To: design office
Subject: drill press vise, kick-off

Small workshops, school shops and garages keep holding work by hand under the pillar drill, and people get hurt. We want a low machine vise that bolts to the drill table. It is a mid-price tool, so cost counts, but it must feel solid. Plan on 4,000 a year.

**Work to be held**
- Flat work up to 75 mm across, in jaws at least 70 mm wide.
- Thin plate, level and near the jaw tops. Tightening may not lift its edge by more than 0.2 mm.
- Round bar of 6 to 14 mm, lying or standing on end.
- Drills up to 13 mm in steel, with up to 1,500 N of thrust. A drill breaking through on the centreline must not hit the vise.

**Clamping**
- By hand only. 100 N on the handle must give at least 1.5 kN of grip, wherever the work sits in the jaws.
- Impatient users will pull 120 N, at either end of the travel. Nothing may bend.
- The grip must stay when the hand lets go and the drill shakes.
- No more than 25 seconds by hand from closed to fully open.
- Jaw faces must stand up to daily clamping of steel.

**Fit**
- M10 bolts in 12 mm table T-slots to DIN 650, with at least 50 mm of adjustment along the jaw travel.
- Body no larger than 180 x 145 mm on the table; 320 mm overall when fully open. The handle end may hang over the table's edge.
- Jaw tops no more than 65 mm above the table, since drill travel is short.
- No more than 3 kg.

**Surroundings**
Cutting oil, steel chips and damp, unheated rooms. Chips must not collect under the work.

**Maker**
A small iron foundry with its own machine shop. It taps only ordinary metric threads, and there is no money for press tools at this volume.

## Design

**Where the force goes**

The work is squeezed between two jaws, and the reaction has to return through the body. The hardest case is thin plate near the jaw tops, because the grip there acts far above whatever pushes the moving jaw and tries to tip it. The drill adds 1,500 N downwards, which is easy to carry if the work rests on something.

I first decide where to put the pushing element. A screw under the work would lower the tipping moment, but it lies where the drill breaks through. A 14 mm screw in the middle of a 30 mm window leaves 8 mm on each side, and the drill is 13 mm. So the screw sits behind the moving jaw and pushes it, and the window stays open for drill and chips. A cam lever would be faster, but its few millimetres of throw can't cover 75 mm of work without a second adjustment.

**Turns, grip and staying tight**

An M14 thread with its 2 mm pitch would suit the shop's taps, but 83 mm of travel would take more than 41 turns, and a hand makes about one a second. A 14 mm trapezoidal thread with 3.5 mm lead takes 24. Its lead angle at the 12.8 mm mean diameter is 5.0 degrees. The friction angle is about 8.8 degrees at a coefficient of 0.15, so it holds. A 4 mm lead would save three turns, but its 5.7 degrees come too close once grease lowers the friction.

The handle is a 7 mm bar sliding through the spindle head. Slid out until one cap meets the head, it puts the middle of the other cap 50 mm from the axis, so 100 N gives 5 N m. The thread takes 6.4 mm x tan 13.8° = 1.57 mm of lever, and the spindle's 5 mm tip pad takes another 0.25 mm. The thrust is 5,000 / 1.82 = 2.7 kN. At 120 N it is 3.3 kN.

**Keeping the moving jaw down and square**

The jaws are 80 mm wide and 31.5 mm high, with a 3.5 mm step along the top for thin plate. The middle of the step's wall is 16.25 mm above the spindle axis. With 2.8 kN there, the jaw tips with 46 N m.

A tongue under the jaw runs in the window between two rails, and a keeper plate screwed below it laps under both rails. A separate guide block screwed to the jaw would save some milling, but M6 screws in 6.6 mm holes let it shift 0.3 mm, and the guide play is only 0.08 mm. So the tongue is one piece with the jaw. It is 8.08 mm deep on rails 8 mm thick, so the jaw still slides with the keeper screws fully tight.

The keeper has ears that reach 1 mm past the jaw's face under the rails. From there to the sole's back edge is 29 mm, so the ears carry 46 / 0.029 = 1.6 kN. Friction at ears and sole takes part of the thrust: 100 N on the handle leaves 2.3 kN of grip on the steps.

The rails end at a relief where the cutter runs out. Up to 75 mm of opening, the sole rests on them right to its back edge. At the full 83 mm it overhangs by 8 mm, the lever shrinks to 21 mm, and the ears carry 2.1 kN at 120 N on the handle. Across the screw holes the 6 mm plate then sees 2,100 x 12.5 / 191 = 140 MPa, which S355 takes.

**Joining spindle and jaw**

The spindle's tip turns in a blind bore in the jaw. Its crowned pad pushes on the flat, hardened floor with 170 MPa at 3.3 kN. To pull the jaw back, a dog point set screw comes up through the tongue into a ring groove in the tip. A circlip couldn't be reached in there. The groove leaves 0.25 mm of play on the pulling side and 0.75 mm behind the dog, so clamping thrust never reaches the screw. The keeper covers the screw from below, so it can't fall out.

**The body**

Rails, upright, threaded boss and bolting wings in one grey iron casting suit this maker. Welding them from steel blocks would mean jigging and straightening every body, 4,000 times a year. The casting is parted at the sole, with 1.5 degrees of draft and a core for the channel below, which runs right through and lets chips out.

The rails stand 24 mm above the sole. Tongue, keeper, washers and screw heads need 21.7 mm of that, which leaves 2.3 mm over the table. The upright is about 21 mm thick at its foot. With 2.8 kN on the steps it bends there at about 16 MPa, low for grey iron.

The window is 30 mm wide so that a 28 mm T-cutter can pass through it and mill the rails' undersides in the same set-up as their tops. That holds the 0.08 mm of lift. The nut thread is cut straight into the boss on the lathe, with the casting in counterweighted jaws, because there is no tap for it. A bought nut would add a piece and a joint.

**Jaws and small pieces**

Bare cast iron would dent under steel work, so both jaws are C45, sawn from flat bar, milled, hardened and ground. The moving jaw with its tongue comes out of 40 x 30 mm bar. Its lying V-groove takes the level rounds. The fixed jaw has an upright groove, kept shallow because the hole for its holding screw ends close behind it.

The keeper is laser cut, which needs no press tool. The spindle is turned from 14 mm bright bar of quenched and tempered 42CrMo4, and the handle bar is 7 mm drawn C45 rod. These three are zinc plated, and the spindle is then baked. The two end caps are moulded in TPE. Bought parts are three M6 x 16 cap screws, two spring washers and the M6 x 18 dog point screw.

**Putting it together**

The fixed jaw stands on the rails and is screwed on through the upright. The moving jaw drops in with its tongue in the window, and the greased spindle is wound through the boss into it; its 10.7 mm tip passes the 11.6 mm nut bore. From below, the dog point screw goes in with thread locker until it touches, then back a quarter turn. Keeper, washers and screws follow, then the bar and its caps.

**Against the brief**

- Jaw width 80 mm and opening 83 mm: met.
- Edge lift: 0.08 mm from play as drawn. Tolerances and the give of the loaded parts come on top, so this is to be tested against 0.2 mm.
- Rounds: both grooves take 6 to 14 mm. Lying bars sit on the edges of the 2 mm groove, which may mark them, and their hold under the drill isn't shown. It is to be tested, and until then they need packing beneath. Standing bars above about 8 mm sit on the groove's two edges, which may mark them.
- Thrust of 1,500 N: met for work resting on steps, rails, packing or the table. Even with only 13 mm of each rail loaded, the 8.5 mm lips see 750 x 8.5 / 139 = 46 MPa. Flat work held by friction alone slips at about 0.8 kN, so it must be packed up.
- Drill breakthrough: met where the hole lies between the jaw faces, through the 30 mm window. Cross holes in lying bar need the shallow groove: in one 5.5 mm deep, bars under about 8 mm would sit with their axis behind the jaw's face, and a 14 mm bar would take drills only up to about 9 mm. At 2 mm deep, a 6 mm bar's axis stands 2.2 mm clear of the face and takes drills up to 4.4 mm. A 14 mm bar's stands 6.7 mm clear and takes the full 13 mm.
- Grip from 100 N: met by calculation on the centreline, not yet shown at the jaws' ends. For work on the centreline it is 2.7 kN at spindle height and 2.3 kN on the steps, falling to 2.2 kN at full opening. Narrow work on the steps at the jaws' very ends, 40 mm off centre, loses more to friction on the tongue's flanks. At full opening the window's corner reliefs leave 21.8 mm of flank in contact, and the grip is 2.7 / (1 + 0.3 x 40 / 21.8 + 0.3 x 16.25 / 21) = 1.5 kN. A moving jaw of 18 mm instead of 28 mm would leave 1.1 kN there. The 1.5 kN is the bare need, at a guessed friction of 0.15, so the grip there is to be measured, and the tongue lengthened if it falls short.
- 120 N pull: met by calculation when clamping. Even with a greased thread the thrust is 6,000 / (1.23 + 0.17) = 4.3 kN, and the keeper sees 190 MPa. Missed at the open stop with a well greased thread, where the retainer's dog may bend. Forcing the jaw against it pulls 2.7 kN through the 4 mm dog and bends it at up to 850 MPa, in steel of 45 HRC, which yields above 1,000. The pull, 4.3 mm off the axis, also bends the spindle's 6 mm neck while stretching it, at 2,700 x 4.3 / 21 + 2,700 / 28 = 650 MPa. Drawn C45 yields at about 500, so the spindle is of 42CrMo4, quenched and tempered. Grease with a friction of 0.10 raises the pull to 6,000 / (1.23 + 0.43) = 3.6 kN. The neck then sees 870 MPa, so the bar is ordered with a yield of at least 900. That is too little to spare on a guessed friction, and the neck must become thicker. The dog sees up to 1,130 MPa, more than the 1,000 I can count on. Before release it needs a larger diameter, with groove and socket to suit, and then it is to be tested against the stop with the thread greased. The spindle is baked after zinc plating so that hydrogen doesn't crack it.
- Staying tight: to be tested greased, with the drill running. Grease can lower friction to 0.10, and the friction angle to 5.9 degrees. The 3.5 mm lead stays below that with 5.0 degrees, where a 4 mm lead's 5.7 would leave almost no margin.
- Opening time: to be timed by hand. The 24 turns at about one a second come too near the 25 seconds for a guessed pace.
- Jaw wear: to be tested.
- Bolting: met. The slots give M10 bolts 56 mm of adjustment. A plain washer seats on only 74 mm², so collar nuts are better.
- Body 167 x 128 mm, 291 mm overall when open, jaw tops at 55.5 mm: met.
- Mass: 2.9 kg by calculation, against 3 kg. A casting that comes out heavy can use up the difference, so the vise is to be weighed, and the base thinned if it is over.
- Chips and damp: chips fall through, to be tested. Rails and jaws are bare and need wiping with oil. Grades of TPE and paint that withstand cutting oil have yet to be settled with their suppliers.
- Shop limits: met, with no special tap and no press tool. Cost: not costed.

Two more trade-offs remain. The play lets the moving jaw tip 0.16 degrees on the steps, or 0.22 degrees fully open, and slew 0.18 degrees with work at one side, or 0.21 degrees fully open. And the handle sweeps 21 mm below the sole, so the vise must sit at the table's edge.

design.py (build123d, millimetres) builds the pieces and their assembly, and ends with product, the parts list, where each made piece names the folder of its shop programs. Its other words: bodies: what moves as one, the first standing still; joins: how the copies of a body hold; joints: a tree, each at 0 in the pose drawn; holds_by: the pair that keeps a setting, or hand, or load; stops: copies that meet at the end of a range; couples: gears, screws, belts and cables; order: each copy with the way it comes from, and how far; show: about six seconds of the product at work; edge: stands at a table's edge; carries: the load of its use; yearly: how many are made in a year; spec: the ratings, loads, sizes and flows of such a product; lead: screwed in along its way.

FILE: design.py
"""Drill press vise, 80 mm jaws. The spindle lies along x; x = 0 is the base's end behind the fixed jaw."""
from math import acos, atan2, cos, hypot, radians, sin, tan

from build123d import *


# Base casting
BASE_L = 167
LEDGE_Y = 42.5
WING_Y, WING_L, WING_R = 64, 116, 8
FLANGE_H = 15
BED_Y = 36
RAIL_Z, RAIL_END = 24, 136
RELIEF_Z, RELIEF_R = 21.5, 2
SEAT_X = 22
UPRIGHT_Z, UPRIGHT_CHAMFER = 52, 6
BOSS_X, BOSS_R, SHOULDER_Z = 144, 14, 26
AXIS_Z = 37.5
SLOT_Y, SLOT_L, SLOT_W, SLOT_R = 50.5, 67, 12, 0.5  # at the top; for M10 bolts with ISO 7089 washers or DIN 6331 collar nuts, in DIN 650 T-slots of 12
CHANNEL_Y, ROOF_Y, ROOF_Z, ROOF_R = 27, 22, 15.7, 2  # runs right through
RUNNER_Y, RUNNER_Z, RUNNER_R = 23.5, 16, 14  # undercut all round the window
WINDOW_W = 30
WINDOW_X, WINDOW_R = 28, 3.5  # the window's end under the fixed jaw
CORNER_D, CORNER_IN = 6, 2  # reliefs for the tongue in the window's corners at the boss
DRAFT, STOCK = 1.5, 2.5
ROOT_R, EDGE_R = 3, 1.5

# Jaws
JAW_W, JAW_H = 80, 31.5
FIXED_T, MOVING_T = 11, 28
STEP = 3.5
FIXED_VEE, MOVING_VEE = 3, 2  # depths of the 90 degree grooves
FIXED_VEE_R, MOVING_VEE_R = 2.5, 1  # their roots; the lying one is rounded for the quench
FIXED_HEEL, MOVING_HEEL = 1.5, 3
HEEL_Y, HEEL_PAST = 26, 1  # the moving jaw's heel chamfers run out beside its tongue, where the sole bears right to the back
OPENING = 28
COUNTERBORE_D = 14

# One screw holds the fixed jaw, and two the keeper
SCREW_D, SCREW_PITCH, SCREW_L, SCREW_HOLE = 6, 1, 16, 6.6  # ISO 4762 M6, class 8.8
SCREW_HEAD_D, SCREW_KEY = 10, 5
JAW_THREAD_L, JAW_TAP_DEPTH, JAW_CORE_DEPTH = 5, 6.5, 8  # blind behind the V-groove, for a bottoming tap with 1.5 pitches of lead
KEEPER_TAP_DEPTH, KEEPER_CORE_DEPTH = 12, 15
WASHER_OD, WASHER_ID, WASHER_T = 11.8, 6.1, 1.6  # DIN 127 B

# Tongue and keeper under the moving jaw, measured from its face
SIDE_PLAY, LIFT = 0.08, 0.08
TONGUE_X, TONGUE_R = 1.5, 0.5
KEEPER_X, KEEPER_END, KEEPER_W, KEEPER_T, KEEPER_R = 3.5, 30, 45, 6, 7
EAR_X, EAR_ROOT_Y, EAR_R = -1, 9, 1  # the keeper's ears reach past the face, under the rails, and leave the window free for the drill
KEEPER_SCREW_X, KEEPER_SCREW_Y = 11.5, 9

# Spindle: right-hand thread 14 x 3.5, a flat trapezoid as deep as the 14 x 4 of DIN 380
THREAD_D, LEAD, FLANK = 14, 3.5, 15
ROOT_D, NUT_BORE, NUT_D, ROOT_W = 11.1, 11.6, 14.5, 1.35
NUT_MOUTH_D = 17  # countersink at the base's full length
SPINDLE_L, HEAD_L, HEAD_D, HEAD_CHAMFER = 157, 38, 13, 0.8
CROSS_HOLE_D, CROSS_HOLE_BACK = 7.2, 13.5
SOCKET_D, SOCKET_DEPTH, SOCKET_CHAMFER = 11, 10, 0.5  # blind bore in the moving jaw, packed with grease
TIP_D, TIP_L, PAD_D, CROWN = 10.7, 11, 5, 0.5  # the tip is crowned, and pushes with a pad in its middle
LAND, NECK_W, NECK_D, END_PLAY = 2.5, 5, 6, 0.25  # ring groove for the retainer screw
RETAINER_L, RETAINER_KEY, DOG_D, DOG_L, DOG_GAP = 18, 3, 4, 3, 0.3  # DIN 915 M6, set with thread locker just clear of the neck

# Handle
BAR_D, BAR_L, BAR_CHAMFER = 7, 74, 0.6
CAP_MOUTH_D, CAP_D, CAP_TAPER_L, CAP_L = 9.2, 11.5, 13, 17
CAP_DOME_R, CAP_FLAT_D = 4.5, 2.5
CAP_BORE, CAP_FLOOR_D, CAP_DEPTH = 6.75, 6.5, 13  # stretched over the bar
RING_BACK, RING_W, RING_D = 3, 3, 5.8  # groove near each end of the bar for the cap's bead
BEAD_RAMP = 0.6  # on both sides, so that the bead strips off its core pin
HANDLE_LEAN = 40

FACE_X = SEAT_X + FIXED_T + OPENING
STROKE = BOSS_X - MOVING_T - FIXED_T - SEAT_X
TIP_X = FACE_X + MOVING_T - SOCKET_DEPTH
WINDOW_Z, RUN_OUT_X = RAIL_Z + 1, RAIL_END + 2
JAW_SCREW_Z, COUNTERBORE_X = RAIL_Z + JAW_H / 2, SEAT_X + JAW_THREAD_L - SCREW_L
SOCKET_Z = AXIS_Z - RAIL_Z
RETAINER_X, RETAINER_Z = MOVING_T - SOCKET_DEPTH + LAND + END_PLAY + DOG_D / 2, AXIS_Z - NECK_D / 2 - DOG_GAP - RETAINER_L
TONGUE_W, TONGUE_H = WINDOW_W - SIDE_PLAY, RAIL_Z - RUNNER_Z + LIFT
CORE_D = SCREW_D - SCREW_PITCH
CORNERS = [(BOSS_X - CORNER_IN, side * (WINDOW_W / 2 - CORNER_IN)) for side in (-1, 1)]
UNDERCUT = RUNNER_Y - WINDOW_W / 2
KEEPER_Z = RAIL_Z - TONGUE_H - KEEPER_T
KEEPER_SCREWS = [(KEEPER_SCREW_X, -KEEPER_SCREW_Y), (KEEPER_SCREW_X, KEEPER_SCREW_Y)]
THREAD_END = SPINDLE_L - HEAD_L
CROSS_HOLE_AT = SPINDLE_L - CROSS_HOLE_BACK
CAP_AT = BAR_L / 2 - CAP_DEPTH
SLOPE = tan(radians(DRAFT))
SPINDLE_PLACE = Pos(TIP_X, 0, AXIS_Z) * Rot(0, 90, 0) * Rot(0, 0, -HANDLE_LEAN)
ON_FLOOR = (Align.CENTER, Align.CENTER, Align.MIN)
HANGING = (Align.CENTER, Align.CENTER, Align.MAX)


def both_sides(half):
    """An outline that is symmetric about the sketch's upright axis."""
    return [*half, *((-u, v) for u, v in reversed(half))]


def thread_turn(floor_d, mouth_d):
    """One turn of the trapezoid groove about z, from z = 0."""
    mouth_w = ROOT_W + abs(mouth_d - floor_d) * tan(radians(FLANK))
    with BuildPart() as turn:
        with BuildLine():
            Helix(LEAD, LEAD, floor_d / 2)
        with BuildSketch(Plane.XZ):
            Polygon((floor_d / 2, -ROOT_W / 2), (mouth_d / 2, -mouth_w / 2), (mouth_d / 2, mouth_w / 2), (floor_d / 2, ROOT_W / 2), align=None)
        sweep(is_frenet=True)
    return turn.part


def channel_section():
    """The channel under the base, as its core forms it."""
    with BuildSketch() as section:
        Polygon(*both_sides([(CHANNEL_Y, -STOCK), (ROOF_Y, RUNNER_Z - STOCK)]), align=None)
        fillet(section.vertices().group_by(Axis.Y)[-1], ROOT_R)
    return section.sketch


def base_casting():
    """The base as cast, with stock on sole, runners, window, rails and jaw seat."""
    top = UPRIGHT_Z + 10
    shoulder_y = BED_Y - SLOPE * (SHOULDER_Z - FLANGE_H)
    touch = atan2(SHOULDER_Z - AXIS_Z, shoulder_y) + acos(BOSS_R / hypot(shoulder_y, AXIS_Z - SHOULDER_Z))
    wing = WING_Y - LEDGE_Y
    with BuildPart() as casting:
        # flange and bed
        with BuildSketch(Plane.YZ) as section:
            Polygon(*both_sides([(WING_Y + 1, -STOCK), (WING_Y + 1, FLANGE_H), (BED_Y, FLANGE_H), (BED_Y - SLOPE * (top - FLANGE_H), top)]), align=None)
            fillet([v for v in section.vertices() if abs(abs(v.X) - BED_Y) < 0.01], ROOT_R)
        extrude(amount=BASE_L)
        # outline with the two wings
        with BuildSketch(Plane.XY.offset(-STOCK).rotated((0, 0, -90))) as plan:
            Polygon(*both_sides([(LEDGE_Y, 0), (WING_Y, wing), (WING_Y, WING_L - wing), (LEDGE_Y, WING_L), (LEDGE_Y, BASE_L)]), align=None)
            fillet(plan.vertices().filter_by_position(Axis.Y, 1, WING_L + 1), WING_R)
        extrude(amount=top + STOCK, taper=DRAFT, mode=Mode.INTERSECT)
        # chamfered upright, rails, and the relief in which the rail cutter runs out
        with BuildSketch(Plane.XZ) as gap:
            back, seat, rail = SLOPE * UPRIGHT_Z, SEAT_X + STOCK, RAIL_Z + STOCK
            Polygon((back - 3, UPRIGHT_Z - UPRIGHT_CHAMFER - 3), (back + UPRIGHT_CHAMFER, UPRIGHT_Z), (seat - SLOPE * (UPRIGHT_Z - rail), UPRIGHT_Z),
                    (seat, rail), (RAIL_END - 1, rail), (RAIL_END + 1, RELIEF_Z), (BOSS_X, RELIEF_Z),
                    (BOSS_X + SLOPE * (top - RELIEF_Z), top), (back - 3, top), align=None)
            fillet(gap.vertices().filter_by_position(Axis.Y, RELIEF_Z, rail), RELIEF_R)
        extrude(amount=WING_Y, both=True, mode=Mode.SUBTRACT)
        # the boss's flanks and round crown
        with BuildSketch(Plane.YZ.offset(BOSS_X - 1)):
            Polygon(*both_sides([(WING_Y, SHOULDER_Z), (WING_Y, top)]), align=None)
            Polygon(*both_sides([(shoulder_y, SHOULDER_Z), (BOSS_R * cos(touch), AXIS_Z + BOSS_R * sin(touch))]), align=None, mode=Mode.SUBTRACT)
            with Locations((0, AXIS_Z)):
                Circle(BOSS_R, mode=Mode.SUBTRACT)
        extrude(amount=BASE_L, mode=Mode.SUBTRACT)
        # the outer edges above the parting are rounded
        fillet(casting.edges().filter_by_position(Axis.Z, 0, top), EDGE_R)
        # bolt slots, with tight rims that leave the washers their seat
        with BuildSketch(Plane.XY.offset(FLANGE_H)):
            with Locations((WING_L / 2, -SLOT_Y), (WING_L / 2, SLOT_Y)):
                SlotOverall(SLOT_L, SLOT_W)
        extrude(amount=-FLANGE_H - STOCK, taper=DRAFT, mode=Mode.SUBTRACT)
        flanges = casting.faces().filter_by(Plane.XY).filter_by_position(Axis.Z, FLANGE_H - 1, FLANGE_H + 1)
        fillet([edge for flange in flanges for rim in flange.inner_wires() for edge in rim.edges()], SLOT_R)
        # channel and window
        with BuildSketch(Plane.YZ):
            add(channel_section())
        extrude(amount=BASE_L, mode=Mode.SUBTRACT)
        with BuildSketch(Plane.XY.offset(rail + RELIEF_R)):
            with Locations(((WINDOW_X + BOSS_X) / 2, 0)):
                RectangleRounded(BOSS_X - WINDOW_X - 2 * STOCK, WINDOW_W - 2 * STOCK, WINDOW_R)
        extrude(amount=-rail, taper=DRAFT, mode=Mode.SUBTRACT)
    return casting.part


def make_base():
    groove = thread_turn(NUT_D, NUT_BORE - 0.5)
    with BuildPart() as base:
        add(base_casting())
        # sole
        split(bisect_by=Plane.XY)
        # channel roof
        with BuildSketch(Plane.YZ):
            RectangleRounded(2 * ROOF_Y, 2 * ROOF_Z, ROOF_R)
        extrude(amount=BASE_L, mode=Mode.SUBTRACT)
        # window walls for the tongue
        with BuildSketch():
            with Locations(((WINDOW_X + BOSS_X) / 2, 0)):
                RectangleRounded(BOSS_X - WINDOW_X, WINDOW_W, WINDOW_R)
            with Locations(*CORNERS):
                Circle(CORNER_D / 2)
        extrude(amount=WINDOW_Z, mode=Mode.SUBTRACT)
        # runners for the keeper plate
        with BuildSketch():
            with Locations(((WINDOW_X + BOSS_X) / 2, 0)):
                RectangleRounded(BOSS_X - WINDOW_X + 2 * UNDERCUT, 2 * RUNNER_Y, RUNNER_R)
        extrude(amount=RUNNER_Z, mode=Mode.SUBTRACT)
        # rails and jaw seat
        with Locations((SEAT_X, 0, RAIL_Z)):
            Box(RUN_OUT_X - SEAT_X, JAW_W, UPRIGHT_Z, align=(Align.MIN, Align.CENTER, Align.MIN), mode=Mode.SUBTRACT)
        with Locations(Plane((0, 0, JAW_SCREW_Z), z_dir=(-1, 0, 0))):
            CounterBoreHole(SCREW_HOLE / 2, COUNTERBORE_D / 2, COUNTERBORE_X, SEAT_X)
        # the nut, cut straight into the boss
        with Locations(Plane((BASE_L, 0, AXIS_Z), z_dir=(1, 0, 0))):
            CounterSinkHole(NUT_BORE / 2, NUT_MOUTH_D / 2, BASE_L - BOSS_X, 90)
        for turn in range(int((BOSS_X - TIP_X) / LEAD) - 1, int((BASE_L - TIP_X) / LEAD) + 1):
            add(SPINDLE_PLACE * Pos(0, 0, THREAD_END % LEAD + (turn - 0.5) * LEAD) * groove, mode=Mode.SUBTRACT)
    return base.part


def make_fixed_jaw():
    with BuildPart() as jaw:
        with BuildSketch(Plane.XZ):
            Polygon((FIXED_HEEL, 0), (FIXED_T - FIXED_HEEL, 0), (FIXED_T, FIXED_HEEL), (FIXED_T, JAW_H - STEP),
                    (FIXED_T - STEP, JAW_H - STEP), (FIXED_T - STEP, JAW_H), (0, JAW_H), (0, FIXED_HEEL), align=None)
        extrude(amount=JAW_W / 2, both=True)
        # upright V-groove
        with BuildSketch() as vee:
            Polygon((FIXED_T - FIXED_VEE, 0), (FIXED_T, -FIXED_VEE), (FIXED_T, FIXED_VEE), align=None)
            fillet(vee.vertices().sort_by(Axis.X)[0], FIXED_VEE_R)
        extrude(amount=JAW_H, mode=Mode.SUBTRACT)
        with Locations(Plane((0, 0, JAW_H / 2), z_dir=(-1, 0, 0))):  # tapped M6
            Hole(SCREW_D / 2, JAW_TAP_DEPTH)
            Hole(CORE_D / 2, JAW_CORE_DEPTH)
    return jaw.part


def make_moving_jaw():
    middle, heel = JAW_H / 2, MOVING_HEEL + HEEL_PAST
    with BuildPart() as jaw:
        with BuildSketch(Plane.XZ) as section:
            Polygon((0, 0), (MOVING_T, 0), (MOVING_T, JAW_H), (STEP, JAW_H), (STEP, JAW_H - STEP),
                    (0, JAW_H - STEP), (0, middle + MOVING_VEE), (MOVING_VEE, middle), (0, middle - MOVING_VEE), align=None)
            fillet(section.vertices().sort_by_distance((MOVING_VEE, middle))[0], MOVING_VEE_R)
        extrude(amount=JAW_W / 2, both=True)
        # tongue
        with BuildSketch():
            with Locations(((TONGUE_X + MOVING_T) / 2, 0)):
                RectangleRounded(MOVING_T - TONGUE_X, TONGUE_W, TONGUE_R)
        extrude(amount=-TONGUE_H)
        # heel chamfers
        with BuildSketch():
            with Locations((MOVING_T + HEEL_PAST, -JAW_W / 2), (MOVING_T + HEEL_PAST, JAW_W / 2)):
                SlotCenterToCenter(JAW_W - 2 * HEEL_Y, 2 * heel, rotation=90)
        extrude(amount=heel - HEEL_PAST / 2, taper=45, mode=Mode.SUBTRACT)
        with Locations(Plane((MOVING_T, 0, SOCKET_Z), z_dir=(1, 0, 0))):
            CounterSinkHole(SOCKET_D / 2, SOCKET_D / 2 + SOCKET_CHAMFER, SOCKET_DEPTH, 90)  # its flat, hard floor takes the thrust
        with Locations((RETAINER_X, 0, -TONGUE_H)):  # tapped M6 into the socket
            Cylinder(SCREW_D / 2, TONGUE_H + SOCKET_Z, align=ON_FLOOR, mode=Mode.SUBTRACT)
        with Locations(Plane.XY.offset(-TONGUE_H)), Locations(*KEEPER_SCREWS):  # tapped M6
            Cylinder(SCREW_D / 2, KEEPER_TAP_DEPTH, align=ON_FLOOR, mode=Mode.SUBTRACT)
            Cylinder(CORE_D / 2, KEEPER_CORE_DEPTH, align=ON_FLOOR, mode=Mode.SUBTRACT)
    return jaw.part


def make_keeper_plate():
    with BuildPart() as plate:
        with BuildSketch(Plane.XY.rotated((0, 0, -90))) as plan:
            Polygon(*both_sides([(EAR_ROOT_Y, KEEPER_X), (WINDOW_W / 2, EAR_X), (KEEPER_W / 2, EAR_X), (KEEPER_W / 2, KEEPER_END)]), align=None)
            fillet(plan.vertices().filter_by_position(Axis.Y, 0, KEEPER_END), KEEPER_R)
            fillet(plan.vertices().group_by(Axis.Y)[0], EAR_R)
        extrude(amount=KEEPER_T)
        with Locations(*KEEPER_SCREWS):
            Hole(SCREW_HOLE / 2)
    return plate.part


def make_spindle():
    tip, neck, crest, head = TIP_D / 2, NECK_D / 2, THREAD_D / 2, HEAD_D / 2
    groove = thread_turn(ROOT_D, THREAD_D + 0.5)
    with BuildPart() as spindle:
        with BuildSketch(Plane.XZ):
            Polygon((0, 0), (PAD_D / 2, 0), (tip, CROWN), (tip, LAND), (neck, LAND), (neck, LAND + NECK_W), (tip, LAND + NECK_W),
                    (tip, TIP_L), (crest, TIP_L + crest - tip), (crest, THREAD_END), (head, THREAD_END + crest - head),
                    (head, SPINDLE_L - HEAD_CHAMFER), (head - HEAD_CHAMFER, SPINDLE_L), (0, SPINDLE_L), align=None)
        revolve(axis=Axis.Z)
        for turn in range(1, int((THREAD_END - TIP_L) / LEAD) + 2):
            add(Pos(0, 0, THREAD_END - turn * LEAD) * groove, mode=Mode.SUBTRACT)
        with Locations((0, 0, CROSS_HOLE_AT)):
            Cylinder(CROSS_HOLE_D / 2, THREAD_D, rotation=(0, 90, 0), mode=Mode.SUBTRACT)
    return spindle.part


def make_handle_bar():
    ring = BAR_L / 2 - RING_BACK - RING_W / 2
    with BuildPart() as bar:
        Cylinder(BAR_D / 2, BAR_L)
        chamfer(bar.edges().filter_by(GeomType.CIRCLE), BAR_CHAMFER)
        with BuildSketch(Plane.XZ):
            with Locations((RING_D / 2, -ring), (RING_D / 2, ring)):
                Rectangle(BAR_D, RING_W, align=(Align.MIN, Align.CENTER))
        revolve(axis=Axis.Z, mode=Mode.SUBTRACT)
    return bar.part


def make_end_cap():
    catch, entry = CAP_DEPTH - RING_BACK, CAP_DEPTH - RING_BACK - RING_W
    with BuildPart() as cap:
        with BuildSketch(Plane.XZ):
            with BuildLine():
                side = Polyline((CAP_FLAT_D / 2, CAP_L), (0, CAP_L), (0, CAP_DEPTH), (CAP_FLOOR_D / 2, CAP_DEPTH),
                                (CAP_FLOOR_D / 2, catch), (RING_D / 2, catch - BEAD_RAMP), (RING_D / 2, entry + BEAD_RAMP), (CAP_FLOOR_D / 2, entry),
                                (CAP_BORE / 2, 0), (CAP_MOUTH_D / 2, 0), (CAP_D / 2, CAP_TAPER_L))
                RadiusArc(side @ 0, side @ 1, CAP_DOME_R)
            make_face()
        revolve(axis=Axis.Z)
    return cap.part


def make_cap_screw():
    with BuildPart() as screw:
        Cylinder(SCREW_HEAD_D / 2, SCREW_D, align=ON_FLOOR)
        Cylinder(SCREW_D / 2, SCREW_L, align=HANGING)
        rims = screw.edges().filter_by(GeomType.CIRCLE).sort_by(Axis.Z)
        chamfer([rims[0], rims[-1]], SCREW_D / 10)
        with BuildSketch(Plane.XY.offset(SCREW_D)):
            RegularPolygon(SCREW_KEY / 2, 6, major_radius=False)
        extrude(amount=-0.55 * SCREW_D, mode=Mode.SUBTRACT)
    return screw.part


def make_spring_washer():
    with BuildPart() as washer:
        Cylinder(WASHER_OD / 2, WASHER_T, align=ON_FLOOR)
        Hole(WASHER_ID / 2)
        with Locations(Location((WASHER_OD / 2, 0, WASHER_T / 2), (30, 0, 0))):
            Box(WASHER_OD / 2, 0.3, 4 * WASHER_T, mode=Mode.SUBTRACT)
    return washer.part


def make_retainer_screw():
    body, core, dog, shoulder = SCREW_D / 2, CORE_D / 2, DOG_D / 2, RETAINER_L - DOG_L
    with BuildPart() as screw:
        with BuildSketch(Plane.XZ):
            Polygon((0, 0), (core, 0), (body, body - core), (body, shoulder - body + dog), (dog, shoulder), (dog, RETAINER_L), (0, RETAINER_L), align=None)
        revolve(axis=Axis.Z)
        with BuildSketch():
            RegularPolygon(RETAINER_KEY / 2, 6, major_radius=False)
        extrude(amount=RETAINER_KEY, mode=Mode.SUBTRACT)
    return screw.part


if __name__ == "__main__":
    cap, screw, washer = make_end_cap(), make_cap_screw(), make_spring_washer()
    handle = SPINDLE_PLACE * Location((0, 0, CROSS_HOLE_AT), (0, -90, 0))
    assembly = Compound(children=[
        Location() * make_base(),  # Base-1
        Location((SEAT_X, 0, RAIL_Z)) * make_fixed_jaw(),  # Fixed jaw-1
        Location((COUNTERBORE_X, 0, JAW_SCREW_Z), (0, -90, 0)) * screw,  # Jaw screw-1
        Location((FACE_X, 0, RAIL_Z)) * make_moving_jaw(),  # Moving jaw-1
        Location((FACE_X + RETAINER_X, 0, RETAINER_Z)) * make_retainer_screw(),  # Retainer screw-1
        Location((FACE_X, 0, KEEPER_Z)) * make_keeper_plate(),  # Keeper plate-1
        *[Location((FACE_X + x, y, KEEPER_Z - WASHER_T)) * washer for x, y in KEEPER_SCREWS],  # Spring washer
        *[Location((FACE_X + x, y, KEEPER_Z - WASHER_T), (180, 0, 0)) * screw for x, y in KEEPER_SCREWS],  # Keeper screw
        SPINDLE_PLACE * make_spindle(),  # Spindle-1
        handle * make_handle_bar(),  # Handle bar-1
        *[handle * Rot(flip, 0, 0) * Pos(0, 0, CAP_AT) * cap for flip in (0, 180)],  # End cap
    ])

SHUT, OPEN = -OPENING, STROKE - OPENING
PER_DEGREE = LEAD / 360
BAR_WAY = [0, sin(radians(HANDLE_LEAN)), cos(radians(HANDLE_LEAN))]
BAR_SLIDE = CAP_AT - HEAD_D / 2
BELOW = [0, 0, -1]
GRIP, STEP_Z = 2800, RAIL_Z + JAW_H - STEP / 2  # the rated grip bears hardest with thin work on the steps

product = {
    "name": "Drill press vise, 80 mm",
    "yearly": 4000,
    "pieces": {
        "Base": {"folder": "base", "material": "cast iron", "finish": "#66747d paint"},  # the machined faces are masked and stay bare
        "Fixed jaw": {"folder": "fixed_jaw", "material": "steel C45", "finish": "ground steel"},
        "Moving jaw": {"folder": "moving_jaw", "material": "steel C45", "finish": "ground steel"},
        "Keeper plate": {"folder": "keeper_plate", "material": "structural steel S355", "finish": "zinc steel"},
        "Spindle": {"folder": "spindle", "material": "steel 42CrMo4", "finish": "zinc steel"},  # quenched and tempered to a yield of at least 900 MPa, and baked after plating
        "Handle bar": {"folder": "handle_bar", "material": "steel C45", "finish": "zinc steel"},
        "End cap": {"folder": "end_cap", "material": "TPE", "finish": "black plastic"},
        "Jaw screw": {"bought": f"ISO4762 M{SCREW_D}x{SCREW_L}", "finish": "zinc steel"},
        "Keeper screw": {"bought": f"ISO4762 M{SCREW_D}x{SCREW_L}", "finish": "zinc steel"},
        "Spring washer": {"bought": "spring lock washer M6, DIN 127 B, 6.1 x 11.8 x 1.6", "material": "zinc steel", "finish": "zinc steel", "grams": 0.9},
        "Retainer screw": {"bought": f"dog point set screw M{SCREW_D} x {RETAINER_L}, DIN 915, 45H", "material": "hardened steel, 45 HRC", "finish": "blackened steel", "grams": 2.7,
                           "threads": [{"male": True, "d": SCREW_D, "pitch": SCREW_PITCH, "from": [0, 0, 0], "to": [0, 0, RETAINER_L - DOG_L]}]},
    },
    "bodies": {
        "frame": ["Base-1", "Fixed jaw-1", "Jaw screw-1"],
        "jaw": ["Moving jaw-1", "Retainer screw-1", "Keeper plate-1", "Spring washer-1", "Spring washer-2", "Keeper screw-1", "Keeper screw-2"],
        "spindle": ["Spindle-1"],
        "handle": ["Handle bar-1", "End cap-1", "End cap-2"],
    },
    "joins": [["End cap-1", "Handle bar-1", "snap"], ["End cap-2", "Handle bar-1", "snap"]],  # stretched on, until the bead drops into the groove
    "joints": [
        {"name": "jaw", "type": "slide", "on": "frame", "moves": "jaw", "at": [FACE_X + MOVING_T / 2, 0, RAIL_Z], "axis": [1, 0, 0], "range": [SHUT, OPEN]},
        {"name": "spindle", "type": "hinge", "on": "jaw", "moves": "spindle", "at": [TIP_X, 0, AXIS_Z], "axis": [1, 0, 0], "range": [SHUT / PER_DEGREE, OPEN / PER_DEGREE]},
        {"name": "bar", "type": "slide", "on": "spindle", "moves": "handle", "at": [TIP_X + CROSS_HOLE_AT, 0, AXIS_Z], "axis": BAR_WAY,
         "range": [-BAR_SLIDE, BAR_SLIDE], "holds_by": "posed"},
    ],
    "couples": [{"follows": "jaw", "drive": "spindle", "ratio": PER_DEGREE, "between": ["Base-1", "Spindle-1"]}],
    "stops": [
        {"joint": "jaw", "at": SHUT, "between": ["Moving jaw-1", "Fixed jaw-1"]},
        {"joint": "jaw", "at": OPEN, "between": ["Moving jaw-1", "Base-1"]},
        {"joint": "bar", "at": -BAR_SLIDE, "between": ["End cap-1", "Spindle-1"]},
        {"joint": "bar", "at": BAR_SLIDE, "between": ["End cap-2", "Spindle-1"]},
    ],
    "order": [
        {"put": ["Base-1"]},
        {"put": ["Fixed jaw-1"], "from": [0, 0, 1], "travel": 40},
        {"put": ["Jaw screw-1"], "from": [-1, 0, 0], "travel": 40},
        {"put": ["Moving jaw-1"], "from": [0, 0, 1], "travel": 40},
        {"put": ["Spindle-1"], "from": [1, 0, 0], "travel": 92, "lead": LEAD, "at": [TIP_X, 0, AXIS_Z]},
        {"put": ["Retainer screw-1"], "from": BELOW, "travel": 40},
        {"put": ["Keeper plate-1"], "from": BELOW, "travel": 40},  # it also keeps the retainer screw from backing out
        {"put": ["Spring washer-1", "Spring washer-2"], "from": BELOW, "travel": 40},
        {"put": ["Keeper screw-1", "Keeper screw-2"], "from": BELOW, "travel": 40},
        {"put": ["Handle bar-1"], "from": BAR_WAY, "travel": 60},
        {"put": ["End cap-1"], "from": BAR_WAY, "travel": 25},
        {"put": ["End cap-2"], "from": [-v for v in BAR_WAY], "travel": 25},
    ],
    "show": [
        {"move": {"spindle": 1440}, "seconds": 2},
        {"move": {"bar": -BAR_SLIDE}, "seconds": 0.5},
        {"move": {"spindle": SHUT / PER_DEGREE}, "seconds": 4.5},
    ],
    "edge": [1, 0, BASE_L],
    "carries": [{"on": ["Fixed jaw-1", "Moving jaw-1"], "newtons": 1500}],
    "spec": {
        "size": [TIP_X + SPINDLE_L, 2 * WING_Y, None],
        "grams": 2900,
        "mates": [["Base-1", "M10 bolt slot"]],  # two plain slots; bolts and T-nuts belong to the table
        "work": [{"drive": "spindle", "by": "hand", "out": "jaw", "travel": STROKE, "newtons": GRIP}],
        "loads": [{"joint": "spindle", "newton_metres": 6},
                  {"on": "Fixed jaw-1", "newtons": GRIP, "way": [-1, 0, 0], "at": [SEAT_X + FIXED_T - STEP, 0, STEP_Z]},
                  {"on": "Moving jaw-1", "newtons": GRIP, "way": [1, 0, 0], "at": [FACE_X + STEP, 0, STEP_Z]}],
    },
}
